We sell radio-controlled aircraft and spares through our own web shop. Customers want a small twin-motor fixed-wing airplane, flown by live video (FPV), that comes ready to fly except for battery, handset and camera.

1. Span 750 mm; 6,000 a year.
2. One person launches it by hand and lands it on short grass without damage. Stall at 12 m/s or less.
3. Flying weight 750 g with our battery, and 50 g more allowed for a heavier pack or extra video gear.
4. Cruise at 60 km/h. Static thrust at least half the weight. Full control movement at 90 km/h, and a 6 g pull-out.
5. Our pack: four cells, 14.8 V, 3,000 mAh, 115 × 35 × 34 mm, 290 g, XT60 plug. Packs of 200 to 300 g must balance without ballast.
6. Flight controllers have hole squares of 30.5 mm (M3) or 20 mm (M2). Owners add a 19 mm wide camera in front; until then the front stays closed.
7. For the car, it comes apart and goes together without tools.
8. It ships in a parcel with 720 × 420 × 250 mm of inner room, and survives a 0.8 m drop in it.
9. Returns cost us more than parts. No lead may fit the wrong way round, and the owner can change a motor or its electronics with hand tools.
10. Summer sun, 0 to 40 °C, damp grass.
11. A steady red light shows on each side at dusk.
12. Cost without battery: 110 euros at most, tooling included.

# The design

## What the air and the parcel demand

The pack alone is 290 g, so the airframe must be light, cheap and tough.

- **Stall.** The wing has about 15 dm². At 908 g (858 g plus the 50 g allowance), 12 m/s needs a lift coefficient of 8.9 / (0.5 × 1.225 × 144 × 0.15) = 0.67; a wing of plain section reaches about 0.9 at this size and speed.
- **Pull-out.** 6 g at 908 g is 53 N. Each removable panel has 36 % of the area: 19 N, acting about 120 mm outside its root, so 2.3 N m there.
- **Parcel.** An assembled airplane of 750 × 640 mm doesn't fit 720 × 420 mm, so the wings come off.

Coordinates below: x from the centre line, y aft from the nose tip, z up from the ground.

## Choices that shape the airplane

| Question | Options | Decision |
|---|---|---|
| Wing joint | One piece, 750 mm; or panels parted at x = 82 | Panels. Each is 293 mm long; one piece would fit the parcel only diagonally, with no room for padding |
| Wing body | Solid foam, 0.83 l × 150 g/l = 125 g a panel; or two 3.1 mm skins, 51 g before ribs | Skins with ribs |
| Yaw | Rudder with a fourth servo; or unequal thrust | Unequal thrust and fixed fins, which saves a servo and a linkage |
| Hinges | A foam web about 1 mm thick; or pinned points | Pinned points. A web puts the thinnest foam where every movement bends it |
| Motor height | On the wing; or 23 mm higher, to clear the ground | On the wing. Higher, 14 N of launch thrust would pitch the nose down with 0.3 N m |

## Wings that click on

A 6 × 4 mm carbon tube, 370 mm long, runs through the fuselage at y = 268 and 103 mm into each wing. Its section modulus is 17 mm³, so 2.3 N m gives 135 MPa, where carbon tube bears some 600 MPa in bending. A 4 mm pin, 117 mm further aft, stops the wing from twisting.

A nylon tongue locks each wing, and a finger lifts it from below. The power and signal connector sits over the tongue, so one push makes both connections. The latch has 0.6 mm of play.

## Thrust without gears

A 2004 motor of 2,400 rpm/V drives each 127 mm propeller directly. At 10 A it gives 0.04 N m at 25,000 rpm, or 105 W. With half of that turned into ideal thrust, each propeller pulls about 4.4 N: 8.8 N in all, against the 4.5 N required. Launch current of 16 A gives about 7 N each, for 10 s. A pitch of 61 mm × 417 turns/s is 25 m/s, above the cruise of 16.7 m/s.

Motors stand 133.5 mm from the centre line. The disc's inner edge is at x = 70 and the body's side at about 44. The propellers turn in opposite directions.

The motor bolts to a firewall, and that to a cowl glued over the foam nacelle. With four screws out, the motor comes off on its firewall, and the speed controller follows through a 25 mm bore and unplugs. The model still glues the controller to its pad; removable tape must take the glue's place. A scoop cools the controller.

## Three servos and their margins

At 25 m/s the dynamic pressure is 383 Pa. I take a hinge moment coefficient of 0.3 at 20°.

- Aileron: 0.3 × 383 × 0.177 m × (0.035 m)² = 0.025 N m.
- Elevator, with a mean squared chord of 1,700 mm²: 0.3 × 383 × 0.228 × 0.0017 = 0.045 N m.

At the worst end of travel the elevator's servo arm acts at 12.2 mm and its horn at 11.4 mm, so the servo needs 0.048 N m. A 9 g servo stalls at 0.18 N m and can hold a third of that, 0.06 N m. Bevels of 23° leave room for 20° each way.

## A battery that sets the balance

Without its pack the airplane weighs an estimated 568 g and balances at y = 296. Our pack at y = 147 brings that to (568 × 296 + 290 × 147) / 858 = 245.6. Pips under the wing mark 243 and 248. A 200 g pack must sit at y = 112 or further forward, so the tray runs to the bulkhead. Tape and two straps hold the pack. Right forward, the rear strap catches only the last few millimetres of a 115 mm pack, so tape and front strap must hold it.

## Materials at 6,000 a year

| Pieces | Material | Process and what it asks |
|---|---|---|
| Fuselage, wings, tail, fins, nose, canopy | Foam, 0.15 g/cm³ | Moulded between cavity and core; draft, and fuselage and wings split into shells |
| Edge guards, bay covers, horns, catches, keepers | PA6 | Injection moulded; thin, even walls |
| Cowl | ASA, for sun | Injection moulded, drawn forward |
| Firewall | PA6-GF30, for stiffness near the motor | Injection moulded flat plate |
| Light lenses; camera bracket | PC; ABS | Injection moulded |
| Battery tray, controller plate, board adapter | 2 mm plywood | Laser-cut |
| Pushrods | 301 spring steel | Bent and threaded |
| Power board, light boards | FR4 | Etched, then fitted with their components |
| Joiners, spars, stiffeners | Carbon | Bought stock, cut to length |

The 110 euro aim decides several of these. Plywood plates need no mould. Cowl, firewall, horn, catch and keeper each serve both sides from one tool, and carbon is used only as straight stock.

## Leads that fit one way

The pack feeds a power board through the XT60. Leads run from there to keyed wing connectors rated for 30 A peak, against 16 A. Every servo plug has the same pin order on both sides. The motor feeds have no fuse, since one that opened would stop a motor in flight; a short circuit there would go on until the XT60 is pulled. That hazard stays open, and the buyer must be asked about it.

The flight controller stands on rubber dampers behind the battery. A red light board on each side shines outward under the tailplane.

## Order of building, and repair

1. Tray, controller plate, keepers and the tested harness go into the open lower shell.
2. The upper shell, with elevator and servo, is glued on; then the fins.
3. Each wing closes over its tubes, catch and leads. Aileron, servo, guard, cowl and drive follow.
4. Boards go in through the canopy's opening.
5. Wings, battery, nose and canopy go on, and the propellers last.

## Check against the brief

| Need | Verdict |
|---|---|
| 750 mm span | Met: 2 × 375 mm |
| Stall at 12 m/s | Met by calculation, at 908 g |
| Launch by one person | To be tested: 14 N of thrust exceeds the 8.9 N of weight, but the hand must hold the belly well behind the propellers, which reach back to y = 130 |
| Landing without damage | Missed for propellers: a blade that stops upright reaches 22.5 mm below the belly ridges. Folding ones must replace them, with the speed controllers' brake on; their thrust is to be measured. Their hub is still to be worked out: hinged at the rim of a 10 mm hub like the present one, the blades would stop against the motor's bell and still reach at least 13 mm below the ridges. The hinges must stand further out or further forward, and hold at 25,000 rpm |
| 750 g flying weight | Missed: about 858 g. The foam, some 296 g, is where to save: a grade of 0.09 g/cm³ instead of 0.15 takes off 296 × 0.06 / 0.15 = 118 g and leaves 740 g. That is only 10 g inside, on estimates, so the airplane is to be weighed with its folding propellers, and the foam tested for strength and for filling 3.1 mm skins. Most of the saving lies behind the balance marks, and the controller plate keeps our pack from sliding far enough aft to make up for it, so the marks must move forward, and the pack's place be worked out anew |
| 50 g allowance | Met for stall and joiner, whose figures include it; the rest of the wing is to be tested at 908 g. A pack 50 g heavier than ours must sit at least 8 mm further aft to balance |
| Cruise, thrust | To be tested; estimates leave margin |
| Control at 90 km/h | To be tested: 0.048 of 0.06 N m by calculation, but with an assumed coefficient |
| 6 g | Joiner met; its foam seats and the wing outside it to be tested |
| Our pack, 200 to 300 g balance | Our pack met. 200 g to be tested: a pack 115 mm long, right against the bulkhead, balances at y = 247.8 by calculation, just inside the mark at 248. If weighing puts it behind, gear such as the video transmitter must move forward |
| Boards and camera | 30.5 mm boards and camera met; the owner cuts out the nose tip for the lens. 20 mm boards met with an adapter: the plate has their holes, but the power board covers them, so a 36 mm square of 2 mm plywood with both hole squares comes in the box. It goes on the dampers, whose 6 mm studs just take its 2 mm and a 4 mm nut. Four M2 × 12 screws with 5 mm spacers and M2 nuts hold the board clear of the dampers' nuts. It sits 7 mm higher there, so keyed 30 mm extensions let the power board's ribbon and the other leads reach it |
| No tools for the car | Met with propellers left on; first fitting needs a 1.5 mm key |
| Parcel size | Met: fuselage 640 × 370 × 154 mm; two 42 mm wings over the 112 mm canopy make 196 mm |
| 0.8 m drop | To be tested; the upright fins are most exposed |
| Leads, motor change | Leads met; motor and speed controller only once tape replaces the controller's glue, since the two are unplugged from each other outside the cowl. The left and right signal plugs are alike, and swapped they would reverse yaw, but they can't reach: each lead is under 80 mm long from its wing connector at x = 70, and the other side's socket is 70 + 24 = 94 mm away. The leads must stay that short |
| Sun, damp, light at dusk | To be tested |
| 110 euros | Not costed; shared tools, plywood and three servos serve it. Parts, labour and tooling, spread over the number built, must be added up before release |

Three points remain. The servos are glued in, so changing one means cutting it out; they need screwed seats, unless the buyer, still to be asked, would rather take such returns. Left and right propellers fit either motor, and a swapped one would push backward, so the left one is red and the right one green, like an airplane's wingtip lamps, with an L or R on the hub still to be added to the model; folding ones must be marked the same way. The ridges stand only 1.5 mm below the keel, so long grass will rub the belly.

The model that follows has neither the lighter foam nor the folding propellers, and both hold up its release. The adapter lies loose in the box, so it isn't drawn.

design.py (build123d, millimetres) builds the pieces and their assembly, and ends with product, the parts list, where each made piece names the folder of its shop programs. Its other words: bodies: what moves as one, the first standing still; joins: how the copies of a body hold; joints: a tree, each at 0 in the pose drawn; loops: pins that close a linkage; cables: drawn only; order: each copy with the way it comes from, and how far; show: about six seconds of the product at work; yearly: how many are made in a year; spec: the ratings, loads, sizes and flows of such a product; drives: what moves each axis; tools: tool points with their payload; balances: it walks, flies, swims or balances. Part 1 of 3:

FILE: design.py
import math
from bisect import bisect
from functools import cache
from itertools import accumulate

from build123d import *


# ---------------------------------------------------------------- the outside: x along the left wing, y aft from the nose, z up
HALF_SPAN, LENGTH = 375, 640
WING_Z, TAIL_Z = 42, 48  # chord planes
ROOT_X = 82  # the wings part from the shoulders here
NOSE_Y = 50  # the nose parts from the fuselage around the battery's bulkhead
CANOPY_Y = 102  # the canopy's front edge
EDGE = 1.2  # half the thickness of a trailing edge
GLUE, LENS_GLUE = 0.1, 0.03  # bond lines
DRAFT = 2  # in the foam

# y, half width, belly, back, widest line, fullness above and below it
BODY = [(0, 1, 30, 32, 31, 2, 2), (1.5, 5.5, 26, 36, 31, 2, 2), (5, 10, 23, 39.5, 31, 2, 2), (11, 14.5, 20.5, 44, 31.5, 2.1, 2),
        (20, 19.5, 18, 49.5, 32, 2.2, 2), (32, 24.5, 16, 56, 33, 2.3, 2), (NOSE_Y, 30, 13.5, 65, 35, 2.5, 2), (72, 35.5, 11.5, 76, 37.5, 2.7, 2),
        (CANOPY_Y, 41, 8.5, 88.5, 41, 2.9, 2), (120, 43, 7, 95, WING_Z, 3, 2), (145, 45.5, 5, 102, WING_Z, 3, 2), (170, 47, 3.7, 107, WING_Z, 3.1, 2),
        (200, 48, 2.4, 110.5, WING_Z, 3.1, 2), (240, 48.5, 1.5, 112, WING_Z, 3.1, 2), (280, 48.5, 1.5, 110, WING_Z, 3, 2), (325, 48, 2.3, 102.5, WING_Z, 2.7, 2),
        (380, 46, 5, 90, WING_Z, 2.5, 2.1), (425, 43, 9, 80, WING_Z, 2.2, 2.2), (460, 40, 14, 72, WING_Z, 1.9, 2.3), (500, 35, 22, 63.5, WING_Z, 1.7, 2.4),
        (530, 28, 29.5, 57.5, 43, 1.7, 2.4), (564, 17, 42, 50, 45.5, 2, 2.2)]
LEAN = (7, 8)  # of the fuselage's sides, above and below the widest line
SKID = [(155, 25), (178, 13), (207, 3), (246, -0.7), (285, 2), (325, 10.5), (362, 25)]  # y, sole of the belly ridges; they end in a flat, 1.5 under the keel
SKID_SECTION = [(37.5, 17), (37, 8), (35.5, 2), (32.5, 0), (28.5, 2), (22, 7.5), (14, 16)]  # x, height over the sole
# x, leading edge, trailing edge, height above and below the chord, the chord's height
PANEL = [(ROOT_X, 190, 455, 18.5, 12, WING_Z), (133, 184, 436.5, 16.8, 11, WING_Z), (332, 235, 364, 7.8, 5.1, WING_Z)]
TIP = [PANEL[-1], (342, 238, 360.5, 7.3, 4.8, 42.3), (351, 246, 358, 6.4, 4.4, 44), (359, 260, 358.5, 5.4, 3.8, 47.5),
       (366, 280, 361, 4.2, 3.2, 52), (371, 301, 363.5, 3, 2.5, 56.5), (HALF_SPAN, 321, 365.5, 1.6, 1.6, 60)]
TAIL = [(0, 425, LENGTH, 6, 8.5, TAIL_Z), (66, 447.5, 627, 6, 8.5, TAIL_Z), (170, 541, 606.5, 4, 4.5, TAIL_Z)]
TAIL_TIP = [TAIL[-1], (174, 545, 607, 3.8, 4.2, TAIL_Z), (178, 551, 608, 3.4, 3.6, TAIL_Z), (181, 557, 603, 2.8, 2.8, TAIL_Z),
            (183.5, 565, 594, 2.2, 2.2, TAIL_Z), (185, 573, 586, 1.5, 1.5, TAIL_Z)]
STRAKE = [(0, 134), (30, 136), (40, 142), (45, 152), (50, 166), (55, 178), (60, 185), (65, 188.5), (70, 190), (75, 190)]  # x, leading edge
BLEND = [(-46, 22), (-16, 22), (-6, 19), (-1, 11), (4, 5), (9, 2), (14, 0.6), (19, 0), (80, 0)]  # out from the hump's foot, height of the fillet
HUMP = [(190, 46, 1), (310, 46, 1), (380, 42, 0.7), (440, 36, 0.4), (480, 26, 0.2), (520, 10, 0), (600, 0, 0)]  # y, its foot, share of that fillet
RIDGE = [(75, 1), (77.5, 0.9), (80, 0.55), (ROOT_X, 0)]  # x, share of the deck's height that is left
DECK_Y, DECK_Z, DECK_SLOPE, DECK_END = 290, 60.5, 1.5, 592  # the flat top of the shoulders falls aft
DECK_UNDER = [(270, 30), (330, 32), (400, 36), (450, 37.5), (540, 38), (DECK_END, 42)]  # y, z of its underside
NACELLE = [(140, 15.8, 27, 56, 41, 2, 2), (152, 18, 26.5, 57.5, 41.5, 2.1, 2.1), (170, 20.5, 24.5, 59.3, WING_Z, 2.2, 2.2), (192, 22, 23.2, 60.5, WING_Z, 2.2, 2.2),
           (214, 22.4, 22.7, 59.5, WING_Z, 2, 2.2), (238, 19, 26, 56, WING_Z, 2, 2.2), (262, 10, 34, 50, WING_Z, 2, 2)]
NACELLE_BLEND = 7  # into the wing
FIN_X, FIN_LEAN, FIN_SEAT, FIN_EDGE = 49.5, 29, 0.6, 1.5
FIN = [(0, 438, 573, 8), (83.5, 505, 578, 5), (98, 517, 565, 4.4), (100, 521, 562.5, 2.5)]  # over the deck: leading edge, trailing edge, half thickness
FIN_TABS, FIN_TAB_DEEP = [(442, 451), (532, 546)], 8  # from, to and depth of the tabs under the inner half of the root
SILL_Z = 72
CANOPY = [(CANOPY_Y - 1, 125), (CANOPY_Y, SILL_Z + 5), (CANOPY_Y + 1.5, SILL_Z + 1.5), (CANOPY_Y + 5, SILL_Z), (246, SILL_Z), (259, 76.5), (272, 92), (279.5, 104), (284, 125)]  # its seat, seen from the side
INLET_HALF, INLET = 10.5, [(158, 115), (158, 106), (180, 100), (180, 90), (188, 90), (188, 115)]  # air inlet in the canopy, seen from the side
ANTENNA_Y, ANTENNA_D, ANTENNA_Z, DIMPLE_D, DIMPLE_Z, DIMPLE_H = 447, 7, (62, 78), 12, 72.5, 6
LINE_W, LINE_DEEP = 1, 0.5  # moulded panel lines
SHOULDER_LINES = [[(64, 204), (74, 217), (74, 243), (66, 251), (58, 243), (58, 212), (64, 204)],
                  [(56, 356), (56, 294), (64, 283), (73, 294), (73, 456), (56, 432), (56, 422)], [(56, 376), (56, 402)],
                  *[[(56, y - 10), (61, y - 4), (61, y + 4), (56, y + 10), (51, y + 4), (51, y - 4), (56, y - 10)] for y in (366, 412)]]
WING_LINES = [[(196, 277), (204, 267), (213, 276), (213, 298), (205, 308), (196, 298), (196, 277)], [(165, 199), (165, 222), (341, 255)],
              *[[(x, y - 3.5), (x, y)] for x, y in ((213, 231), (262, 240.2), (312, 249.6))],
              [(341, 243), (341, 354)], [(341, 264), (352, 275), (362, 275)], [(341, 314), (336, 317), (336, 338), (341, 341)],
              [(102, 277), (85, 287), (85, 324), (102, 336), (120, 324), (120, 287), (102, 277)]]
GUARD = [(169, 180), (324, 180), (324, 246), (169, 217)]  # leading-edge guard, seen from above
COVER = [(154, 251), (165, 251), (165, 300), (148, 331), (137, 331), (137, 282)]  # cover of the wing bay
SKIN_WALL, LENS_WALL = 0.7, 1.1  # of guards and covers; of the lights' lenses
LIGHT = [(50, 466), (39, 466), (29.5, 479), (21, 509), (30, 521), (50, 521)]  # recess of the tail lights; its long side carries the board

# ---------------------------------------------------------------- control surfaces
# They are pieces of their own on pinned hinges, since a web of 1 mm can't be moulded in this foam
THROW, BEVEL, HINGE_GAP, END_GAP = 20, 23, 0.4, 1.6  # the throw each way and the bevel that allows it
HINGE_DEEP, SHANK_D, SHANK_L, KNUCKLE, HINGE_SINK = 3, 2, 10, 2.8, 5  # the axis under the skin; the hinges, and the countersinks for their knuckles
HINGE_PIN, EYE_W = 0.8, 1.2
AILERON_IN, AILERON_OUT, AILERON_SLOPE = (141, 393.5), (319.5, 338.5), 6.5  # ends of the hinge; the fall of the skin there
ELEVATOR_HALF, ELEVATOR_Y = 115, 588
AILERON_HINGES, ELEVATOR_HINGES = (14, 76, 170), (-104, -24, 24, 104)  # along the axis, one next to each horn
STIFFENER_D, STIFFENER_AFT, STIFFENER_L = 2, 12.5, 196
AILERON_STIFFENER_L = 100
HORN_AT = 65  # along the aileron's hinge
HORN_EYE, HORN_EYE_D, HORN_EYE_R, HORN_END, HORN_FOOT, HORN_WALL = (9.5, 14), 2.1, 2.8, 25, 2, 1.5  # aft of the hinge and out from its axis
TANG_DEEP = (3.7, 2.6)  # the horn's cheeks go on into the foam, at its toe and its heel; the stiffener is threaded through both
BALL_D, BALL_W, LINK_L, LINK_GRIP = 4.8, 5, 16, 8
ROD_D, ROD_BEND, ROD_STEP, ROD_TAIL = 1.4, 2.8, 3.3, 6  # spring wire, so the Z-bend's inside radius is 1.5 diameters
# 9 g servo: case, ears and output spline
SERVO_L, SERVO_W, SERVO_EARS, SERVO_EAR_T, SERVO_HOLES, SERVO_UP, SERVO_DOWN, SERVO_AXIS = 22.8, 12.2, 32.3, 2.5, 27.8, 6.8, 15.9, 6.1
SERVO_COLLAR, SPLINE_D, SPLINE_TOP, SERVO_LEAD = 10.8, 4.8, 13.8, -11.9
ARM_R, ARM_T, ARM_TOP = 13, 1.5, 15
AILERON_SERVO = (-42, -3.4)  # its axis, ahead of the hinge and under it
ELEVATOR_SERVO = (509, 54)  # y of its axis, z of its ears

# ---------------------------------------------------------------- drives
MOTOR_X, MOTOR_Z, FIREWALL_Y, FIREWALL_T = 133.5, 41, 142, 2
FIREWALL_R, EAR_X, EAR_R, LUG, LUG_R = 16, 18, 3.4, (7.5, -13.5), 2.5
FIREWALL_SCREWS = [(EAR_X, 0), (-EAR_X, 0), LUG, (-LUG[0], LUG[1])]
COWL_Y, COWL_WALL, COWL_BORE, NACELLE_Y = FIREWALL_Y + FIREWALL_T, 1.2, 25, 152.5
COWL_SIDE = 157  # it ends here at the sides, and runs on in two tongues
COWL_TOP = [(18, COWL_SIDE), (15.5, 164), (12, 174), (7, 182), (0, 185)]
COWL_BOTTOM = [(17, COWL_SIDE), (13.8, 168), (12.3, 184), (11, 198), (7.8, 208.5), (0, 213)]
SCOOP_Y, SCOOP_Z, SCOOP = 152, 27.5, (9.3, 7.5)
MOTOR_D, MOTOR_H, MOTOR_BASE, STATOR_D, STACK, MOTOR_PCD = 24.6, 12, 2.5, 20, 4, 12  # size 2004: four M2 on a circle of 12
BEARING = (3, 6, 2.5)  # MR63
BEARING_Z = (0.5, 6.4)
PROP_D, PROP_PITCH, PROP_HUB, PROP_SCREWS = 127, 61, (10, 5.5), 5  # five inches; discs of 152 clear the fuselage too
PROP_BLADE = [(3.5, 6, 2), (10, 9, 1.7), (18, 13, 1.4), (28, 15, 1.2), (40, 14, 1), (52, 12.5, 0.9), (60, 10.5, 0.8), (PROP_D / 2, 7, 0.7)]  # radius, chord, thickness
PROP_POSE = (0, -23)
ESC, ESC_Y, ESC_Z = (14, 36, 6), 190, 31  # speed controller with a socket at each end, on the nacelle's floor; it passes the cowl's bore
WIRE_SLOT = 3.2  # the motor's wires are laid into the firewall's lowest slot from the rim
DUCT_HALF, DUCTS = 8, [(NACELLE_Y - 2, 168), (208, 226)]  # the scoop's air enters and leaves the nacelle here

# ---------------------------------------------------------------- the inside, all of it
WALL, MORE = 3.1, 0.5  # the roots' walls are so much thicker; the canopy, the ribs and the belly that it lands on half as much
RIB = WALL + MORE / 2
SEAM = [(NOSE_Y - 9, 34), (CANOPY_Y, 41), (120, WING_Z), (PANEL[0][2], WING_Z), (PANEL[0][2] + 6, TAIL_Z)]  # of the fuselage's shells, along the widest line
SEAM_HALF, SEAM_END = 160, 574  # the lower shell ends here, under the tailplane
WING_SEAM_X, WING_SEAM_AHEAD = 331, 4  # a wing's lower shell ends here, outboard and ahead of the hinge
WING_LIP, TAIL_LIP = [(164, 4), (WING_SEAM_X, 9)], [(84, 6), (SEAM_HALF, 7)]  # x, how far the upper shells wrap under their thin leading edges
WING_RIBS, WING_PEG, WING_PEG_H = (202, 266), (95, 298), 8  # the peg locates a wing's shells along the span
FIN_CORE, FIN_SWEEP, FIN_WALL = [(-0.5, 458, 527), (74, 513, 546)], 23, 3.4  # the hollow (over the deck, from, to), its sweep and its wall
SPIGOT_L, SPIGOT_PLAY, BULKHEAD_T = 4, 0.2, 7.4  # the nose slips over the front of the bulkhead, which stops the battery
BULKHEAD_Y = NOSE_Y - SPIGOT_L
HATCH = [(23.5, CANOPY_Y - 1), (23.5, 117), (31, 121), (35, 160), (37, 200), (37, 214), (31, 217), (31, 229), (37, 232), (37, 250)]  # half of its plan
SILL_T, CANOPY_KEYS, KEY_T, KEY_DEEP = 4, [(33, 140.5), (37, 207)], 4, 3.5  # keys of the canopy stand inside the sill's edge
BAY_FLOOR, TRAY_RIBS, LEAD_NOTCH = 20, (92, 140, 200), 6
PLATE_RIBS, PLATE_Z = (233, 294), 48
OUTLET = (-10, 10, 408, 428)  # air outlet in the belly
PEGS, PEG_D, PEG_H, POST_D = [(60, 207), (56, 426)], 4.5, 3.5, 10.5
MAGNET_D, MAGNET_T, NOSE_MAGNET = 6, 2, (18.5, 35)
CANOPY_MAGNETS = [(side * x, y) for x, y in ((28, 111.5), (36, 223)) for side in (1, -1)]
SPARS = [(268, 8, 6, 370), (385, 6, 4, 236)]  # y, tube in the wing, joiner, its length
SPAR_PLAY, SPAR_POST_X = 0.1, 48  # the joiners slide through the root walls and a post a side
WING_ROD = (281, 3, 172, 328)  # y, diameter, from, to
# The neutral point lies at y = 260 to 263 and the mean chord is 222. Without its pack the airplane weighs 568 g and balances at y = 296;
# a pack of 200 g against the bulkhead, or one of 300 g at y = 150, brings that between the marks, for a margin of 5.5 to 9 %.
BALANCE_YS = (243, 248)  # two pips under each wing
WING_BAY_Y, SERVO_PLUG_AT = 277, (147, 294, 37)  # the bay under the cover starts behind the spar; the servo is plugged in there on a pad
NOTCH_PLAY = 1  # of that plug in the notch that leads from the servo's pocket to the bay
CATCH_Y, CATCH_Z, CATCH_T, CATCH_HALF, CATCH_L = 238, 37, 2.3, 10, 16
TONGUE_HALF, TONGUE_L, BARB_AT, BARB, LATCH_PLAY = 5, 32, 20, 1.2, 0.6
KEEPER_L, KEEPER_T, WINDOW_W = 38, 1.6, 15
LUG_AT, LUG_L, LUG_OUT = 8, 4, 3  # lugs key catch and keeper into the foam along the span
FINGER_AT, FINGER_D = 27.5, 20  # a finger lifts the tongue here, through the shoulder and the keeper's window
STOP_AT, STOP_L, STOP_Z, STOP_T = 26, 6, 42, 1.6  # the arch that ends that lift
PLUG, PLUG_Z, PLUG_NOSE, PLUG_GAP = (12, 16, 6), 44.6, 6, 0.2  # XT30(2+4) wing connector; each half stands back from the root
KEEPER_FLOOR, KEEPER_ROOF = CATCH_Z - KEEPER_T - 2 * GLUE, PLUG_Z + PLUG[2] / 2 + GLUE
LAMP_Z, LAMP_WAY = 36.5, (31.5, 484, 4.5, 9)  # roof of the lights' recess; x, y, width and length of the slot that board and wires pass
PLY = 2
TRAY = [(13, BULKHEAD_Y + BULKHEAD_T + 0.2), (19, 76), (24, 100), (24, 226)]  # half of its plan; it takes packs to 45 x 45
PLATE = (22, 229, 316)  # half width, from, to
BATTERY, BATTERY_Y = (35, 115, 34), 147
PAD, PAD_Y = (20, 130, 1.5), 130  # hook-and-loop under the pack
STRAP_YS, STRAP_W, STRAP_T, STRAP_SLOT = (118, 170), 16, 1, 3
STACK_Y, STACK_HOLES, SMALL_HOLES = 256, 30.5, 20  # the standard hole squares of flight controllers, for M3 and M2
BOARD_T, STUD_NUT_H, DAMPER_H, DAMPER_TAP, DAMPER_STUD = 1.6, 2.4, 7, 4.5, 6
POWER_BOARD, POWER_BOARD_R = (58, -27, 31), 2  # width, and its ends about the stack's middle
BATTERY_PADS, BATTERY_PAD_HOLE = [(5.5, -23.2), (-5.5, -23.2)], 2.5  # plus and minus of the XT60's pigtail
# width and thickness of a keyed connector, length of its socket, depth of its mouth, and the plug's grip
CONNECTORS = {"Battery": (15.6, 8.2, 16, 7.5, 8),  # XT60
              "Feed": (10.2, 5.2, 9.5, 5.3, 4.5),  # XT30
              "Supply": (13, 5.4, None, 5, 6),  # XT30(2+2)
              "Phase": (11.8, 5, None, 5, 6),  # MR30
              "Signal": (9.9, 4.5, 6, 4.5, 2), "Light": (5.9, 4.5, 6, 4.5, 2),  # JST PH
              "Servo": (10.2, 5, 12, 9, 5)}  # three ways at 2.54
# the sockets on the power board: their pins, pitch and holes; their places and turns
SOCKET_PINS = {"Feed": (2, 5, 1.8), "Signal": (4, 2, 0.75), "Light": (2, 2, 0.75), "Servo": (3, 2.54, 1.1)}
SOCKETS_AT = {"Feed": [(24, -7, 270), (-24, -7, 270)], "Signal": [(24, 6, 90), (-24, 6, 90)], "Light": [(-16, 27.3, 0)], "Servo": [(16, 27.3, 0)]}
RIBBON_Y = 27.5  # the flight controller's lead
LAMP_PADS_X, LAMP_PADS_Y = (12.3, 9.6), 2.2  # at both ends of a light board, so that it fits either side
LIGHT_BOARD, LIGHT_BOARD_R = (28, 7, 1), 1
VTX_Y, GPS_Y, GPS_Z = 302, 84, 71.5  # the satellite receiver hangs under the roof ahead of the canopy
# The nose is closed, so the optional camera is not fitted. Its bracket stands on the bulkhead, free all round once the nose is off;
# its lead waits there, and the owner cuts out the tip ahead of the lens.
CAMERA, CAMERA_Z, LENS_D, KNOCK_OUT = 19, 33.5, 12, 8  # for the standard micro size of 19
VIDEO_PLUG, RECEIVER, NOSE_GEAR_Z = (5, 5, 2.8), (18, 11, 1.2), 43  # both are taped to the bulkhead over the bracket
BRACKET_T, BRACKET_PLATE, BRACKET_CHEEK = 1.5, (26, 17), 17
CAMERA_SCREW, CAMERA_HOLE = 14, 2.2  # its M2 side screws
TRAY_Z = BAY_FLOOR + GLUE
BATTERY_Z = TRAY_Z + PLY + PAD[2]
POWER_Z = PLATE_Z + PLY + STUD_NUT_H
CONTROLLER_Z = POWER_Z + BOARD_T + DAMPER_H


# ---------------------------------------------------------------- lofted skins
def between(rows, at, keys=None):
    """The row at that place, on curves that pass through all rows and never overshoot them."""
    keys = keys or [r[0] for r in rows]
    k = min(max(bisect(keys, at) - 1, 0), len(rows) - 2)
    rate = lambda i: [(b - a) / (keys[i + 1] - keys[i]) for a, b in zip(rows[i], rows[i + 1])]
    slope = lambda i: [2 * p * q / (p + q) if p * q > 0 else 0 for p, q in zip(rate(max(i - 1, 0)), rate(min(i, len(rows) - 2)))]
    h = keys[k + 1] - keys[k]
    t = min(max((at - keys[k]) / h, 0), 1)
    return [(1 + 2 * t) * (1 - t) ** 2 * a + t * (1 - t) ** 2 * h * p + t * t * (3 - 2 * t) * b + t * t * (t - 1) * h * q
            for a, b, p, q in zip(rows[k], rows[k + 1], slope(k), slope(k + 1))]


def even(rows, count, first=0, last=-1):
    """Rows at even steps along the surface, from one given row to another."""
    keys = [0, *accumulate(math.hypot(b[0] - a[0], max(abs(v - u) for u, v in zip(a[1:4], b[1:4]))) for a, b in zip(rows, rows[1:]))]
    return [between(rows, keys[first] + (keys[last] - keys[first]) * i / (count - 1), keys) for i in range(count)]


def tan(degrees):
    return math.tan(math.radians(degrees))


def hoop_points(y, half, low, high, mid, above, below, grow=0, lean=(0, 0), count=7):
    """A closed section across y: a superellipse above and below its widest line, with sides that lean in."""
    side = []
    for height, power, slope in ((low - grow - mid, below, lean[1]), (high + grow - mid, above, lean[0])):
        inward = min(tan(slope) * abs(height), 0.3 * half)
        turns = [(math.sin(k * math.pi / 400) ** (2 / power), abs(math.cos(k * math.pi / 400)) ** (2 / power)) for k in range(201)]
        fine = [((half + grow - inward * up) * out, mid + height * up) for up, out in turns]
        run = [0, *accumulate(math.dist(a, b) for a, b in zip(fine, fine[1:]))]
        quarter = [between(fine, run[-1] * k / count, run) for k in range(count + 1)]
        side += quarter[1:] if side else quarter[::-1]
    return [Vector(x, y, z) for x, z in side] + [Vector(-x, y, z) for x, z in side[-2:0:-1]]


def ring(points):
    return Wire([Edge.make_spline(points, periodic=True, parameters=list(range(len(points) + 1)))])


def hoop(*row, **shape):
    return ring(hoop_points(*row, **shape))


def inside(sections, wall, axis):
    """The points of a loft's sections, each moved in within its section's plane until a wall lies between it and the skin."""
    moved = []
    for k, section in enumerate(sections):
        steps = list(zip(sections, sections[1:]))[max(k - 1, 0):k + 1]
        points = []
        for i, point in enumerate(section):
            way = (point - section[i - 1]).normalized() + (section[(i + 1) % len(section)] - point).normalized()
            normals = [way.cross(after[i] - before[i]).normalized() for before, after in steps]
            flat = min((normal - axis * normal.dot(axis) for normal in normals), key=lambda v: v.length)  # where the skin is steepest
            points.append(point + flat * (wall / flat.length ** 2))
        moved.append(points)
    return moved


def hoop_lining(rows, wall, first, last, **shape):
    return Solid.make_loft([ring(points) for points in inside([hoop_points(*r, **shape) for r in rows], wall, Vector(0, 1, 0))[first:last]])


def fullness(u):
    """An aerofoil's thickness at the share u of its chord, as a share of the greatest (NACA four-digit)."""
    return 10 * (0.2969 * math.sqrt(u) - 0.126 * u - 0.3516 * u ** 2 + 0.2843 * u ** 3 - 0.1036 * u ** 4)


def rise(u, height, edge=EDGE):
    return (height - edge * 0.3) * fullness(u) + edge * u


STATIONS = [(1 - math.cos(k * math.pi / 20)) / (1 - math.cos(0.7 * math.pi)) for k in range(15)]
ROUND = [(u, 1) for u in STATIONS[::-1]] + [(u, -1) for u in STATIONS[1:]]


def foil(points):
    """A section from the trailing edge round the nose and back, closed by the blunt trailing edge."""
    return Wire([Edge.make_spline(points, parameters=list(range(len(points)))), Edge.make_line(points[-1], points[0])])


def foil_point(row, u, way, grow=0, edge=EDGE):
    x, front, back, up, down, z = row
    height = up if way > 0 else down
    normal = Vector(0, (rise(u, height) - rise(u + 1e-6, height)) / 1e-6, way * (back - front)).normalized() if u else Vector(0, -1, 0)
    return Vector(x, front + u * (back - front), z + way * rise(u, height, edge)) + normal * grow


def aerofoil(row, grow=0, edge=EDGE):
    return foil([foil_point(row, u, way, grow, edge) for u, way in ROUND])


def room(top, bottom, front_z, back_z):
    """The section of a hollow from its roof and floor, both front to back. Its ends come to a point at the seam's height, for draft."""
    front, back = Vector(top[0].X, min(top[0].Y, bottom[0].Y) - 0.4, front_z), Vector(top[0].X, max(top[-1].Y, bottom[-1].Y) + 0.4, back_z)
    curves = [Edge.make_spline(points, parameters=list(range(len(points)))) for points in (top, bottom[::-1])]
    return Wire([Edge.make_line(front, top[0]), curves[0], Edge.make_line(top[-1], back), Edge.make_line(back, bottom[-1]), curves[1], Edge.make_line(bottom[0], front)])


def foil_room(row, behind_nose, end, wall):
    """The hollow of an aerofoil, from a way behind its leading edge to the y at which it ends."""
    _, front, back, _, _, z = row
    first, last = (math.sqrt(run / (back - front)) for run in (behind_nose, end - front))
    shares = [(first + (last - first) * k / 8) ** 2 for k in range(9)]
    return room(*[[foil_point(row, u, way, -wall) for u in shares] for way in (1, -1)], z, z)


def along(a, b, x):
    """A row of sizes at x, on the straight line through two rows that begin with their own x."""
    return [p + (q - p) * (x - a[0]) / (b[0] - a[0]) for p, q in zip(a, b)]


def panel_row(x):
    return along(*(PANEL[:2] if x < PANEL[1][0] else PANEL[1:]), x)


def wing_surface(x, y, way=1):
    """Height of the wing's upper skin, or with way = -1 of its lower one."""
    _, front, back, up, down, z = panel_row(x)
    return z + way * rise((y - front) / (back - front), up if way > 0 else down)


def shoulder(x, front, deck):
    """The points of a section of the shoulder: the wing's root ahead, and the flat deck behind its thickest place."""
    _, nose, back, up, down, _ = PANEL[0]
    top, bottom = [], []
    for u in [*STATIONS, 1.14, 1.29, *[(y - nose) / (back - nose) for y in (SEAM_END - 5, DECK_END)]]:
        y = nose + u * (back - nose)
        over, under = (WING_Z + rise(u, up), WING_Z - rise(u, down)) if u <= 1 else (TAIL_Z + 1, TAIL_Z - 1.5)
        if u > 0.32:
            over += deck * (DECK_Z - (y - DECK_Y) * tan(DECK_SLOPE) - over)
            under += deck * (between(DECK_UNDER, y)[1] - under)
        _, foot, share = between(HUMP, y)
        over += between(BLEND, abs(x) - foot)[1] * share * fullness(min(u, 0.3))
        y += (front - nose) * max(1 - u / 0.45, 0) ** 2
        top.append(Vector(x, y, over))
        bottom.append(Vector(x, y, under))
    return top[::-1] + bottom[1:]


def flipped(shape):
    return shape.mirror(Plane.YZ)


NOSE_ROW = [r[0] for r in BODY].index(NOSE_Y)
NOSE_ROWS, BODY_ROWS, NACELLE_ROWS = even(BODY, 14, 0, NOSE_ROW), even(BODY, 26, NOSE_ROW), even(NACELLE, 10)
SHOULDERS = [shoulder(x, between(STRAKE, abs(x))[1], 1) for x in range(-RIDGE[0][0], RIDGE[0][0] + 1, 5)]


def nose_skin():
    return Solid.make_loft([hoop(*r, lean=LEAN) for r in NOSE_ROWS])


@cache
def body_skin(grow=0):
    return Solid.make_loft([hoop(*r, grow=grow, lean=LEAN) for r in BODY_ROWS])


@cache
def body_lining(wall=WALL):
    return hoop_lining(BODY_ROWS, wall, 0, -1, lean=LEAN)


def skid_skin():
    soles = [between(SKID, SKID[0][0] + (SKID[-1][0] - SKID[0][0]) * k / 9) for k in range(10)]
    return Solid.make_loft([foil([(x, y, sole + z) for x, z in SKID_SECTION]) for y, sole in soles]) & block(0, 50, 0, LENGTH, 0, 50)


@cache
def shoulder_skin():
    return Solid.make_loft([foil(points) for points in SHOULDERS])


def shoulder_lining(wall):
    nose = len(SHOULDERS[0]) // 2
    return Solid.make_loft([room(points[nose - 2:0:-1], points[nose + 2:-1], WING_Z, TAIL_Z) for points in inside(SHOULDERS[::-1], wall, Vector(1, 0, 0))])


@cache
def trunk_skin():
    ridges = [Solid.make_loft([foil(shoulder(side * x, PANEL[0][1], deck)) for x, deck in RIDGE]) for side in (1, -1)]
    return body_skin().fuse(shoulder_skin().fuse(*ridges))


@cache
def tail_skin():
    half = Solid.make_loft([aerofoil(r) for r in TAIL], ruled=True).fuse(Solid.make_loft([aerofoil(r) for r in TAIL_TIP]))
    return half.fuse(flipped(half))


@cache
def panel_skin(grow=0):
    return Solid.make_loft([aerofoil(r, grow) for r in PANEL], ruled=True)


@cache
def wing_skin():
    # the upright sections get a deeper trailing edge as the tip turns up, so that the wall stays the same
    return panel_skin().fuse(Solid.make_loft([aerofoil(r, edge=EDGE * (1 + (r[-1] - WING_Z) / 25)) for r in even(TIP, 10)]))


@cache
def nacelle_skin(grow=0):
    return Solid.make_loft([hoop(*r, grow=grow, count=4) for r in NACELLE_ROWS])


def fin_section(z, front, back, half):
    return foil([(z * tan(FIN_LEAN) + way * rise(u, half, FIN_EDGE), front + u * (back - front), z) for u, way in ROUND])


# ---------------------------------------------------------------- plain bodies for pockets and channels
def block(x0, x1, y0, y1, z0, z1):
    return Solid.make_box(x1 - x0, y1 - y0, z1 - z0, Plane((x0, y0, z0)))


def oblong(x0, x1, y0, y1):
    return [(x0, y0), (x1, y0), (x1, y1), (x0, y1)]


def whole(half):
    return [*half, *[(-x, y) for x, y in half[::-1]]]


def slab(outline, x0=-400, x1=400):
    """A side view (y, z), drawn out across the airplane."""
    return Solid.extrude(Face(Wire.make_polygon([(x0, y, z) for y, z in outline])), (x1 - x0, 0, 0))


def plan(outline, inset=0, radius=0):
    face = Face(Wire.make_polygon(outline))
    if inset:
        face = Face(face.outer_wire().offset_2d(-inset, Kind.INTERSECTION))
    face = face.fillet_2d(radius, face.vertices()) if radius else face
    return face if face.normal_at().Z > 0 else -face


def prism(outline, z0, z1, draft=DRAFT):
    """A plan at z0, drawn up or down to z1; it narrows on the way by the draft."""
    face = outline if isinstance(outline, Face) else plan(outline)
    face = face if face.normal_at().Z > 0 else -face
    way = (0, 0, abs(z1 - z0))
    body = Solid.extrude_taper(face, way, draft) if draft else Solid.extrude(face, way)
    return Pos(0, 0, z0) * (body if z1 > z0 else body.mirror(Plane.XY))


def web(outline, z=WING_Z, reach=44):
    """A rib or post between two shells, which thickens by 1 degree from their seam at z."""
    grown = plan(outline, -reach * tan(1)).outer_wire()
    corners = [min(grown.vertices(), key=lambda v: math.dist((v.X, v.Y), p)) for p in outline]
    levels = [[(v.X, v.Y, z - reach) for v in corners], [(x, y, z) for x, y in outline], [(v.X, v.Y, z + reach) for v in corners]]
    return Solid.make_loft([Wire.make_polygon(points) for points in levels], ruled=True)


def strip(path, width):
    """The plan of a channel or line along a path."""
    if path[0] == path[-1]:
        return plan(path[:-1], -width / 2) - plan(path[:-1], width / 2)
    points = [Vector(p) for p in path]
    ways = [(b - a).normalized() for a, b in zip(points, points[1:])]
    sides = [(a + b).cross(Vector(0, 0, width / 2)) / (1 + a.dot(b)) for a, b in zip([ways[0], *ways], [*ways, ways[-1]])]
    return plan([p + s for p, s in zip(points, sides)] + [p - s for p, s in zip(points, sides)][::-1])


def rod(d, start, end):
    way = Vector(end) - Vector(start)
    return Solid.make_cylinder(d / 2, way.length, Plane(start, z_dir=way))


def taper(d, at, height, draft):
    """A round peg or pocket that stands on a point; a negative height points down."""
    return Solid.make_cone(d / 2, d / 2 - abs(height) * tan(draft), abs(height), Plane(at, z_dir=(0, 0, height)))


def trough(d, x0, x1, y, z, mouth):
    """A round-bottomed groove for a rod along x, open toward the height mouth."""
    r = d / 2 + GLUE
    way = math.copysign(1, mouth - z)
    corners = [(x0, y - r, z), (x0, y - r - 0.2, mouth), (x0, y + r + 0.2, mouth), (x0, y + r, z)]
    edges = [Edge.make_line(a, b) for a, b in zip(corners, corners[1:])] + [Edge.make_three_point_arc(corners[-1], (x0, y, z - way * r), corners[0])]
    return Solid.extrude(Face(Wire(edges)), (x1 - x0, 0, 0))


def panel_lines(paths, skin):
    """What the ribs of the mould take out of an upper skin."""
    ribs = [prism(strip(path, LINE_W), WING_Z + 1, SILL_Z, 0) for path in paths]
    return ribs[0].fuse(*ribs[1:]).cut(Pos(0, 0, -LINE_DEEP) * skin).solids()


def both(*shapes):
    return [*shapes, *map(flipped, shapes)]


# ---------------------------------------------------------------- places
def frame(origin, x_dir, z_dir):
    return Plane(origin, x_dir, z_dir).location


def spot(place, x=0, y=0, z=0):
    return (place * Pos(x, y, z)).position


def pair(place, across="x"):
    """A place on the left and its mirror image, for a piece that is symmetric across its own x or y."""
    p, image = Plane(place), lambda v: Vector(-v.X, v.Y, v.Z)
    return [place, frame(image(p.origin), image(p.x_dir) * (-1 if across == "x" else 1), image(p.z_dir))]


DECK = Pos(FIN_X, DECK_Y, DECK_Z - FIN_SEAT) * Rot(-DECK_SLOPE, 0, 0) * Pos(0, -DECK_Y, 0)
FIN_AXES = Rot(0, FIN_LEAN, 0) * Rot(-FIN_SWEEP, 0, 0)  # of a fin as it is moulded: x across it, z along its core
HINGE_ENDS = [Vector(x, y, wing_surface(x, y) - HINGE_DEEP) for x, y in (AILERON_IN, AILERON_OUT)]
HINGE_WAY = (HINGE_ENDS[1] - HINGE_ENDS[0]).normalized()
HINGE = frame(HINGE_ENDS[0], HINGE_WAY, Vector(0, 0, 1) - HINGE_WAY * HINGE_WAY.Z)  # x along the left aileron's hinge, y aft
AILERON_HORN, *AILERON_PIVOTS = [HINGE * Rot(-AILERON_SLOPE, 0, 0) * Pos(at, 0, 0) * Rot(0, 180, 0) for at in (HORN_AT, *AILERON_HINGES)]  # z toward the horn
ELEVATOR_AXIS = Pos(0, ELEVATOR_Y, TAIL_Z)
ELEVATOR_HORN, *ELEVATOR_PIVOTS = [ELEVATOR_AXIS * Pos(at, 0, 0) for at in (-ARM_R, *ELEVATOR_HINGES)]
STIFFENER = (STIFFENER_AFT, HORN_FOOT - STIFFENER_D / 2 - GLUE)  # just under the horn's foot
ARM_Z = ARM_TOP - ARM_T / 2
WING_SERVO = HINGE * frame((HORN_AT - ARM_Z - ROD_STEP, *AILERON_SERVO), (0, 1, 0), (1, 0, 0))
TAIL_SERVO = Pos(0, *ELEVATOR_SERVO) * Rot(0, 0, 90)
WING_ARM, TAIL_ARM = WING_SERVO * Rot(0, 0, -90), TAIL_SERVO * Rot(0, 0, 90)
MOTOR = frame((MOTOR_X, FIREWALL_Y, MOTOR_Z), (1, 0, 0), (0, -1, 0))
CATCH = Pos(ROOT_X, CATCH_Y, 0)
LIGHT_WALL = [Vector(x, y, LAMP_Z - GLUE - LIGHT_BOARD[1] / 2) for x, y in LIGHT[2:4]]
LAMP = frame((LIGHT_WALL[0] + LIGHT_WALL[1]) / 2, LIGHT_WALL[1] - LIGHT_WALL[0], (LIGHT_WALL[1] - LIGHT_WALL[0]).cross(Vector(0, 0, 1))) * Pos(0, 0, GLUE)


def linkage(arm, horn):
    """Where a pushrod and its ball link lie, with the rod's drop and its length from the bend to the ball."""
    axis, pin, ball = Plane(arm).z_dir, spot(arm, ARM_R, 0, ARM_Z), spot(horn, 0, *HORN_EYE)
    run = ball - pin - axis * ROD_STEP
    level = (run - axis * run.dot(axis)).normalized()
    across = Plane(horn).x_dir
    link = frame(ball, across, across.cross(run.normalized()))
    return frame(pin, level.cross(axis), axis), link, math.degrees(math.atan2(-run.dot(axis), run.dot(level))), run.length


WING_ROD_AT, WING_LINK, *WING_ROD_RUN = linkage(WING_ARM, AILERON_HORN)
TAIL_ROD_AT, TAIL_LINK, *TAIL_ROD_RUN = linkage(TAIL_ARM, ELEVATOR_HORN)
SERVO_NOSE, SERVO_EAR = SERVO_AXIS - SERVO_L, (SERVO_EARS - SERVO_L) / 2


# ---------------------------------------------------------------- foam pieces
def hinge_bores(pivots, way):
    """The drilled holes for the hinges' shanks, aft of the axis or, with way = -1, ahead of it."""
    with BuildPart() as bore:
        with BuildSketch():
            r, sink = SHANK_D / 2 + GLUE / 2, HINGE_SINK / 2
            Polygon((0, 0), (sink + HINGE_GAP, 0), (r, way * (HINGE_GAP + sink - r)), (r, way * (SHANK_L + 0.2)), (0, way * (SHANK_L + 0.8)), align=None)
        revolve(axis=Axis.Y)
    return [place * bore.part for place in pivots]


def bevels(half):
    """What is left of a control surface behind its hinge: a narrow land on the axis, and a bevel to either side."""
    far = HINGE_GAP + 19.5 * tan(BEVEL)
    return slab([(far, -20), (HINGE_GAP, -0.5), (HINGE_GAP, 0.5), (far, 20), (100, 20), (100, -20)], -half, half)


def horn_pocket():
    """A recess for the horn's foot, and a slot for each of its tangs."""
    outer, inner = BALL_W / 2 + HORN_WALL + GLUE, BALL_W / 2 - 2 * GLUE
    toe, heel, foot = HORN_EYE[0] - HORN_EYE_R - 0.2, HORN_END + 0.2, HORN_FOOT - GLUE
    slot = slab([(toe, foot), (toe + 0.4, foot - TANG_DEEP[0]), (heel - 0.3, foot - TANG_DEEP[1]), (heel, foot)], inner, outer)
    return slab([(toe, foot), (heel, foot), (heel + 2.4, 16), (toe - 2.4, 16)], -outer, outer).fuse(*both(slot))


def catch_plan(x0, x1, lug_x, play):
    """The plan of a catch or keeper with its two lugs, about the wing's root."""
    half, lug = CATCH_HALF + play, LUG_L / 2 + play
    side = [(x0, half), (lug_x - lug, half), (lug_x - lug, half + LUG_OUT), (lug_x + lug, half + LUG_OUT), (lug_x + lug, half), (x1, half)]
    return [*side, *[(x, -y) for x, y in side[::-1]]]


def catch_pocket(x0, x1, lug_x, floor):
    return CATCH * prism(catch_plan(x0, x1, lug_x, GLUE), floor, KEEPER_ROOF, 0)


def fin_root(play):
    _, front, back, half = FIN[0]
    return Face(fin_section(0, front - play, back + play, half + play))


def fin_slots(play=0.4):
    _, front, back, half = FIN[0]
    inner = lambda y: (-rise((y - front) / (back - front), half, FIN_EDGE) - play - GLUE, y)
    return [prism([inner(y0 - play), (play, y0 - play), (play, y1 + play), inner(y1 + play)], 1, -FIN_TAB_DEEP - play) for y0, y1 in FIN_TABS]


def shared_pockets():
    """Seats that lie half in each shell of the fuselage: for the joiners and the keepers."""
    bores = [rod(d + 2 * SPAR_PLAY, (-ROOT_X - 1, y, WING_Z), (ROOT_X + 1, y, WING_Z)) for y, _, d, _ in SPARS]
    return bores + both(catch_pocket(-KEEPER_L - GLUE, 1, -LUG_AT, KEEPER_FLOOR))


def magnet_pins(ahead=1):
    x, z = NOSE_MAGNET
    return both(rod(MAGNET_D + 2 * GLUE, (x, BULKHEAD_Y - ahead, z), (x, BULKHEAD_Y + MAGNET_T + GLUE, z)))


def under_seam():
    lip = [(x, along(*TAIL[1:], x)[1] + under) for x, under in TAIL_LIP]
    return slab([(SEAM[0][0], -10), *SEAM, (LENGTH, TAIL_Z), (LENGTH, -10)]) & prism(whole([(lip[0][0], 0), *lip, (SEAM_HALF, SEAM_END)]), -10, SILL_Z, 0)


def bulkhead(play):
    """It is one piece with the upper shell, so that no seam crosses the battery's stop; the nose slips over its front."""
    face = Face(hoop(*between(BODY, BULKHEAD_Y), grow=-WALL - 0.5 - play, lean=LEAN))
    return Solid.extrude(face, (0, BULKHEAD_T, 0))


def bulkhead_notch():
    """The leads of camera and radio receiver pass here."""
    return prism(oblong(-LEAD_NOTCH / 2, LEAD_NOTCH / 2, BULKHEAD_Y - 1, BULKHEAD_Y + BULKHEAD_T + 1), 10, CAMERA_Z + 2, 1)


@cache
def fuselage_room(wall=WALL + MORE / 4):
    """All that lies a wall inside the skins of body, shoulders and tailplane, lifted a little for the thicker belly."""
    root = Solid.make_loft([foil_room((x, *PANEL[0][1:]), 9, 408, wall + 0.4) for x in (RIDGE[0][0] - 4, ROOT_X - wall - 0.4)], ruled=True)
    rows = [(RIDGE[0][0] - 4, 12), (SEAM_HALF - wall - 0.2, 11)]
    tail = Solid.make_loft([foil_room(along(*TAIL[1:], x), ahead, SEAM_END - wall - 0.5, wall) for x, ahead in rows], ruled=True)
    body = body_lining(wall) & block(-60, 60, BULKHEAD_Y + BULKHEAD_T, LENGTH, -10, 130)
    return Pos(0, 0, MORE / 4) * body.fuse(shoulder_lining(wall).fuse(*both(root, tail)))


def fuselage_ribs():
    """What stands in that room: ribs under tray and plate, posts and pads for joiners, keepers, pegs and fins, and the bosses under the roof."""
    across = lambda y, half, top: prism(oblong(-half, half, y - RIB / 2, y + RIB / 2), top, 0, -1)
    notch = lambda y, half, low: slab([(y - 5, low), (y + 5, low), (y + 5, 60), (y - 5, 60)], -half, half)
    ribs = [across(y, 40, BAY_FLOOR) - notch(y, LEAD_NOTCH / 2, BAY_FLOOR - 4) for y in TRAY_RIBS]
    for y in PLATE_RIBS:  # two legs each, with the cooling air between them
        leg = prism(oblong(PLATE[0] - 12, PLATE[0], y - RIB / 2, y + RIB / 2), PLATE_Z - GLUE, 0, -1)
        ribs += both(leg)
    for y, _, d, _ in SPARS:
        half = d / 2 + WALL
        ribs += both(web(oblong(SPAR_POST_X, SPAR_POST_X + 5, y - half, y + half), reach=30), web(oblong(ROOT_X - 9, ROOT_X, y - half, y + half), reach=30))
    half = CATCH_HALF + WALL
    ribs += both(prism(oblong(ROOT_X - KEEPER_L - WALL, ROOT_X - 14, CATCH_Y - half, CATCH_Y + half), CATCH_Z + 1, 20, 0),
                 web(oblong(ROOT_X - LUG_AT - LUG_L / 2 - WALL - 1.5, ROOT_X, CATCH_Y - half - LUG_OUT, CATCH_Y + half + LUG_OUT), reach=30))
    ribs += both(*[taper(POST_D, (x, y, WING_Z), way * 25, -1) for x, y in PEGS for way in (1, -1)])
    ribs += both(*[web(oblong(FIN_X - FIN[0][3] - 2, FIN_X + WALL + 0.5, y0 - WALL - 0.5, y1 + WALL + 0.5), TAIL_Z, 20) for y0, y1 in FIN_TABS])
    ribs += both(DECK * prism(oblong(-FIN[0][3] - 1, FIN[0][3] + 1, FIN[0][1] - 2, FIN[0][2]), 4, -WALL - GLUE))
    ribs += both(prism(plan(LIGHT, -WALL), LAMP_Z + WALL, 10, 0))
    servo_y, half = ELEVATOR_SERVO[0], SERVO_W / 2 + GLUE + WALL
    ribs.append(prism(oblong(-half, half, servo_y + SERVO_NOSE - SERVO_EAR - 1 - WALL, servo_y + SERVO_AXIS + SERVO_EAR + 1 + WALL), TAIL_Z + 2, SILL_Z, -1))
    ribs.append(taper(ANTENNA_D + 2 * WALL + 0.4, (0, ANTENNA_Y, ANTENNA_Z[0] + 3), 14, -32))
    ribs += [taper(MAGNET_D + WALL, (x, y, SILL_Z - MAGNET_T - GLUE - WALL), 4, -1) for x, y in CANOPY_MAGNETS]
    ribs.append(prism(oblong(-10, 10, GPS_Y - 10, GPS_Y + 10), GPS_Z, 95, -1))
    return ribs


def sill():
    return block(-60, 60, CANOPY_Y - WALL, CANOPY[4][0], SILL_Z - SILL_T, SILL_Z + 6) - prism(whole([(HATCH[0][0], CANOPY_Y - 10), *HATCH[1:]]), SILL_Z - 10, SILL_Z + 10, 0)


@cache
def fuselage():
    """Both shells, before they are parted."""
    with BuildPart() as shells:
        add(trunk_skin())
        add(tail_skin())
        add(both(skid_skin()))
        add(fuselage_room().cut(*fuselage_ribs(), sill()), mode=Mode.SUBTRACT)
        add(shared_pockets(), mode=Mode.SUBTRACT)
        add(both(*[DECK * slot for slot in fin_slots()]), mode=Mode.SUBTRACT)
    return shells.part


def plate_legs():
    """The legs of the controller plate rise past the seam, and belong to the lower shell."""
    return [block(-PLATE[0] - 2, PLATE[0] + 2, y - 4, y + 4, WING_Z - 1, PLATE_Z + 1) for y in PLATE_RIBS]

@cache
def upper_moulding():
    servo_y, servo_z = ELEVATOR_SERVO
    half = SERVO_W / 2 + GLUE
    with BuildPart() as shell:
        add(fuselage())
        add([under_seam().fuse(*plate_legs()), slab(CANOPY)], mode=Mode.SUBTRACT)
        add(bulkhead(SPIGOT_PLAY))
        add([bulkhead_notch(), *magnet_pins()], mode=Mode.SUBTRACT)
        add(both(*panel_lines(SHOULDER_LINES, shoulder_skin())), mode=Mode.SUBTRACT)
        add(both(*[taper(PEG_D + 0.4, (x, y, WING_Z - 1), PEG_H + 1.5, 5) for x, y in PEGS]), mode=Mode.SUBTRACT)
        add([rod(MAGNET_D + 2 * GLUE, (x, y, SILL_Z - MAGNET_T - GLUE), (x, y, SILL_Z + 1)) for x, y in CANOPY_MAGNETS], mode=Mode.SUBTRACT)
        # the antenna's dimple and hole
        add(taper(DIMPLE_D + 2 * DIMPLE_H, (0, ANTENNA_Y, DIMPLE_Z + DIMPLE_H), -DIMPLE_H, 45), mode=Mode.SUBTRACT)
        add(rod(ANTENNA_D + 2 * GLUE, (0, ANTENNA_Y, ANTENNA_Z[0] - 1), (0, ANTENNA_Y, ANTENNA_Z[1])), mode=Mode.SUBTRACT)
        # the elevator servo sinks in up to its ears, with a notch for its lead
        add(block(-half, half, servo_y + SERVO_NOSE - GLUE, servo_y + SERVO_AXIS + GLUE, TAIL_Z, SILL_Z), mode=Mode.SUBTRACT)
        add(block(-2.5, 2.5, servo_y, servo_y + SERVO_AXIS + 2.5, TAIL_Z, SILL_Z), mode=Mode.SUBTRACT)
        add(block(-half, half, servo_y + SERVO_NOSE - SERVO_EAR - 1, servo_y + SERVO_AXIS + SERVO_EAR + 1, servo_z - GLUE, SILL_Z), mode=Mode.SUBTRACT)
        # seats of the fins
        add(both(DECK * prism(fin_root(0.5), -GLUE, 6, 0)), mode=Mode.SUBTRACT)
        # the elevator's cut-out
        add(block(-ELEVATOR_HALF - END_GAP / 2, ELEVATOR_HALF + END_GAP / 2, ELEVATOR_Y - HINGE_GAP, LENGTH + 1, 30, 60), mode=Mode.SUBTRACT)
    return shell.part


def make_upper_shell():
    with BuildPart() as shell:
        add(upper_moulding())
        add(hinge_bores(ELEVATOR_PIVOTS, -1), mode=Mode.SUBTRACT)
    return shell.part


def make_lower_shell():
    x, y, width, length = LAMP_WAY
    with BuildPart() as shell:
        add(fuselage())
        add(under_seam().fuse(*plate_legs()), mode=Mode.INTERSECT)
        add(both(*[taper(PEG_D, (x, y, WING_Z), PEG_H, 5) for x, y in PEGS]))
        add(prism(plan(oblong(*OUTLET), radius=4), 0, 24), mode=Mode.SUBTRACT)
        add(both(taper(FINGER_D + 0.5, (ROOT_X - FINGER_AT, CATCH_Y, 24), CATCH_Z - 24, 1)), mode=Mode.SUBTRACT)
        add(both(prism(LIGHT, 10, LAMP_Z, 0)), mode=Mode.SUBTRACT)
        add(both(prism(oblong(x - width / 2, x + width / 2, y - length / 2, y + length / 2), LAMP_Z - 1, TAIL_Z - 2, 0)), mode=Mode.SUBTRACT)
        add(Pos(0, 1, 0) * bulkhead(SPIGOT_PLAY - GLUE / 2), mode=Mode.SUBTRACT)
    return shell.part


def nose_room(wall=WALL):
    return hoop_lining(NOSE_ROWS, wall, 4, None, lean=LEAN)


def make_nose():
    x, z = NOSE_MAGNET
    with BuildPart() as nose:
        add(nose_skin())
        bosses = both(rod(MAGNET_D + 4, (x, 20, z), (x, NOSE_Y, z)).fuse(block(x, x + 12, 20, NOSE_Y, z - 4, z + 4)))
        add((nose_room() & block(-40, 40, 0, BULKHEAD_Y, 0, 80)).cut(*bosses), mode=Mode.SUBTRACT)
        add(bulkhead(0), mode=Mode.SUBTRACT)
        add(rod(LENS_D + 1.5, (0, KNOCK_OUT, CAMERA_Z - 1), (0, 20, CAMERA_Z - 1)), mode=Mode.SUBTRACT)
        add(both(rod(MAGNET_D + 2 * GLUE, (x, BULKHEAD_Y - MAGNET_T - GLUE, z), (x, NOSE_Y, z))), mode=Mode.SUBTRACT)
    return nose.part


def canopy_room(wall=RIB):
    """It leaves a front wall, and a wall under the inlet's ramp."""
    (y0, z0), (y1, z1) = INLET[1:3]
    ramp = slab([(y0 - wall, 120), (y0 - wall, z0 - wall + 0.7), (y1, z1 - wall - 0.2), (y1, 120)], -INLET_HALF - wall, INLET_HALF + wall)
    return (body_lining(wall) & block(-60, 60, CANOPY_Y + wall + 1, 300, SILL_Z - 10, 130)) - ramp


def make_canopy():
    with BuildPart() as canopy:
        add(body_skin())
        add(slab(CANOPY), mode=Mode.INTERSECT)
        bosses = [taper(MAGNET_D + 2 * WALL, (x, y, SILL_Z - 1), 30, -1) for x, y in CANOPY_MAGNETS]
        keys = both(*[prism(oblong(x - 5, 50, y - KEY_T / 2, y + KEY_T / 2), SILL_Z - 1, 110, 0) for x, y in CANOPY_KEYS])
        add(canopy_room().cut(*bosses, *keys), mode=Mode.SUBTRACT)
        add(both(*[prism(oblong(x - 5, x - 0.4, y - KEY_T / 2, y + KEY_T / 2), SILL_Z, SILL_Z - KEY_DEEP, 5) for x, y in CANOPY_KEYS]))
        add(slab(INLET, -INLET_HALF, INLET_HALF), mode=Mode.SUBTRACT)
        add([rod(MAGNET_D + 2 * GLUE, (x, y, SILL_Z - 1), (x, y, SILL_Z + MAGNET_T + GLUE)) for x, y in CANOPY_MAGNETS], mode=Mode.SUBTRACT)
    return canopy.part


def behind_hinge(gap, inward):
    """All that lies behind the aileron's hinge, between its ends."""
    return block(AILERON_IN[0] + inward, AILERON_OUT[0] - inward, 300, 480, 20, 70) & (HINGE * block(-50, 250, gap, 100, -40, 40))


def wing_seam_end(x):
    """The y at which a wing's lower shell ends."""
    return along(AILERON_IN, AILERON_OUT, x)[1] - WING_SEAM_AHEAD


def under_wing_seam():
    lip = [(x, panel_row(x)[1] + under) for x, under in WING_LIP]
    return prism([(ROOT_X - 1, 140), (lip[0][0], 140), *lip, (WING_SEAM_X, wing_seam_end(WING_SEAM_X)), (ROOT_X - 1, wing_seam_end(ROOT_X - 1))], WING_Z, 10, 0)


@cache
def wing_room(wall=WALL):
    """All that lies a wall inside the skins of wing and nacelle."""
    stations = [(ROOT_X + wall + MORE, 6), (PANEL[1][0], 6), (WING_SEAM_X - wall, 12)]
    panel = Solid.make_loft([foil_room(panel_row(x), ahead, wing_seam_end(x) - wall - 0.5, wall) for x, ahead in stations], ruled=True)
    return panel.fuse(Pos(MOTOR_X, 0, 0) * hoop_lining(NACELLE_ROWS, wall, 0, -1, count=4))


def servo_plan(m):
    """The aileron servo with its ears and arm, lying on its side, and a margin round it."""
    nose, tail = SERVO_NOSE - m, SERVO_AXIS + m
    return [(nose, -SERVO_DOWN - m), (tail, -SERVO_DOWN - m), (tail, -m), (tail + SERVO_EAR, -m), (tail + SERVO_EAR, ARM_TOP + 3.8 + m), (-10.6 - m, ARM_TOP + 3.8 + m),
            (-10.6 - m, SERVO_UP + m), (nose - SERVO_EAR, SERVO_UP + m), (nose - SERVO_EAR, -m), (nose, -m)]


def wing_ribs():
    """What stands in that room: webs over and under the spars, two ribs, blocks for catch, peg, servo and hinges, and pads for speed controller and servo plug."""
    spanwise = lambda y, x0, x1, thick=WALL: web(oblong(x0, x1, y - thick / 2, y + thick / 2), reach=20)
    (main_y, *_), (pin_y, _, _, pin_l) = SPARS
    half = CATCH_HALF + LUG_OUT + WALL
    ribs = [spanwise(main_y, ROOT_X, MOTOR_X - 22), spanwise(main_y, MOTOR_X - 10, WING_RIBS[0]), spanwise(pin_y, ROOT_X, pin_l / 2 + WALL + 1),
            spanwise(WING_ROD[0], WING_ROD[2], WING_SEAM_X, WING_ROD[1] + 1.6), *[web(oblong(x - WALL / 2, x + WALL / 2, 180, 420), reach=20) for x in WING_RIBS],
            web(oblong(ROOT_X, ROOT_X + CATCH_L - 1, CATCH_Y - half, CATCH_Y + half), reach=20),
            *[taper(POST_D + 0.6, (*WING_PEG, WING_Z), way * 20, -1) for way in (1, -1)],
            WING_SERVO * Rot(90, 0, 0) * prism(servo_plan(WALL + 0.4), 20, -20, 0),
            prism(oblong(MOTOR_X - 5, MOTOR_X + 5, ESC_Y - 11, ESC_Y + 11), ESC_Z - GLUE, 20, -2),
            Pos(SERVO_PLUG_AT[:2]) * prism(oblong(-5, 5, -CONNECTORS["Servo"][2], 0), SERVO_PLUG_AT[2], 28, -2)]
    for at in AILERON_HINGES:
        ribs.append(web([tuple(spot(HINGE, at + x, y))[:2] for x, y in oblong(-4.2, 4.2, -SHANK_L - 3, 0)], reach=20))
    return ribs


def wing_pockets():
    """Seats that lie half in each shell of a wing: for the tubes, the stiffener and the catch."""
    y, d, x0, x1 = WING_ROD
    tubes = [rod(d + 2 * GLUE, (ROOT_X - 1, y, WING_Z), (length / 2 + 0.5, y, WING_Z)) for y, d, _, length in SPARS]
    return [*tubes, rod(d + 2 * GLUE, (x0 - 0.5, y, WING_Z), (x1 + 0.5, y, WING_Z)), catch_pocket(-1, CATCH_L + GLUE, LUG_AT, CATCH_Z - GLUE)]


def servo_pocket():
    """It is open below, with a notch through which the servo's plug reaches the bay."""
    edge, width = SERVO_LEAD - 4.3, CONNECTORS["Servo"][0] + NOTCH_PLAY
    notch = prism(oblong(SERVO_AXIS - 1, SERVO_AXIS + WALL + 2, edge, edge + width), 2, -SERVO_W / 2, 0)
    return WING_SERVO * Rot(90, 0, 0) * prism(servo_plan(0.4), SERVO_W / 2 + 5, -SERVO_W / 2 - GLUE, 1).fuse(notch)


@cache
def wing():
    """Both shells of the left wing, before they are parted."""
    nacelle = Pos(MOTOR_X, 0, 0) * (nacelle_skin() & block(-30, 30, NACELLE_Y, 300, 0, 80))
    with BuildPart() as shells:
        add(wing_skin())
        add(nacelle)
        fillet(new_edges(wing_skin(), nacelle, combined=shells.part), NACELLE_BLEND)
        add(wing_room().cut(*wing_ribs()), mode=Mode.SUBTRACT)
        add([*wing_pockets(), servo_pocket()], mode=Mode.SUBTRACT)
    return shells.part


@cache
def wing_moulding():
    with BuildPart() as shell:
        add(wing())
        add(under_wing_seam(), mode=Mode.SUBTRACT)
        add(taper(PEG_D, (*WING_PEG, WING_Z), -WING_PEG_H, DRAFT))
        add(panel_lines(WING_LINES, wing_skin()), mode=Mode.SUBTRACT)
        add(behind_hinge(-HINGE_GAP, -END_GAP / 2), mode=Mode.SUBTRACT)
        add(prism(plan(COVER, 3, 2) & plan(oblong(ROOT_X, HALF_SPAN, WING_BAY_Y, LENGTH)), 62, WING_Z + 7), mode=Mode.SUBTRACT)
    return shell.part


@cache
def make_wing_left():
    with BuildPart() as shell:
        add(wing_moulding())
        add(hinge_bores(AILERON_PIVOTS, -1), mode=Mode.SUBTRACT)
    return shell.part


@cache
def make_underside_left():
    with BuildPart() as shell:
        add(wing())
        add(under_wing_seam(), mode=Mode.INTERSECT)
        add([prism(oblong(MOTOR_X - DUCT_HALF, MOTOR_X + DUCT_HALF, y0, y1), 20, ESC_Z + 3) for y0, y1 in DUCTS], mode=Mode.SUBTRACT)
        add(taper(PEG_D + 0.3, (*WING_PEG, WING_Z + 1), -WING_PEG_H - 1.2, DRAFT), mode=Mode.SUBTRACT)
        add([taper(4, (ROOT_X + 15, y, wing_surface(ROOT_X + 15, y, -1) + 0.5), -1.5, 20) for y in BALANCE_YS])
    return shell.part


def stiffener_groove(length):
    return trough(STIFFENER_D, -length / 2 - 0.5, length / 2 + 0.5, *STIFFENER, 12)


@cache
def aileron_moulding():
    with BuildPart() as aileron:
        add(panel_skin())
        add(block(AILERON_IN[0] + END_GAP / 2, AILERON_OUT[0] - END_GAP / 2, 300, 480, 20, 70) & (HINGE * bevels(250)), mode=Mode.INTERSECT)
        add(AILERON_HORN * horn_pocket().fuse(stiffener_groove(AILERON_STIFFENER_L)), mode=Mode.SUBTRACT)
    return aileron.part


@cache
def make_aileron_left():
    with BuildPart() as aileron:
        add(aileron_moulding())
        add(hinge_bores(AILERON_PIVOTS, 1), mode=Mode.SUBTRACT)
    return aileron.part


@cache
def elevator_moulding():
    with BuildPart() as elevator:
        add(tail_skin())
        add(ELEVATOR_AXIS * bevels(ELEVATOR_HALF - END_GAP / 2), mode=Mode.INTERSECT)
        add(ELEVATOR_AXIS * stiffener_groove(STIFFENER_L), mode=Mode.SUBTRACT)
        add(ELEVATOR_HORN * horn_pocket(), mode=Mode.SUBTRACT)
    return elevator.part
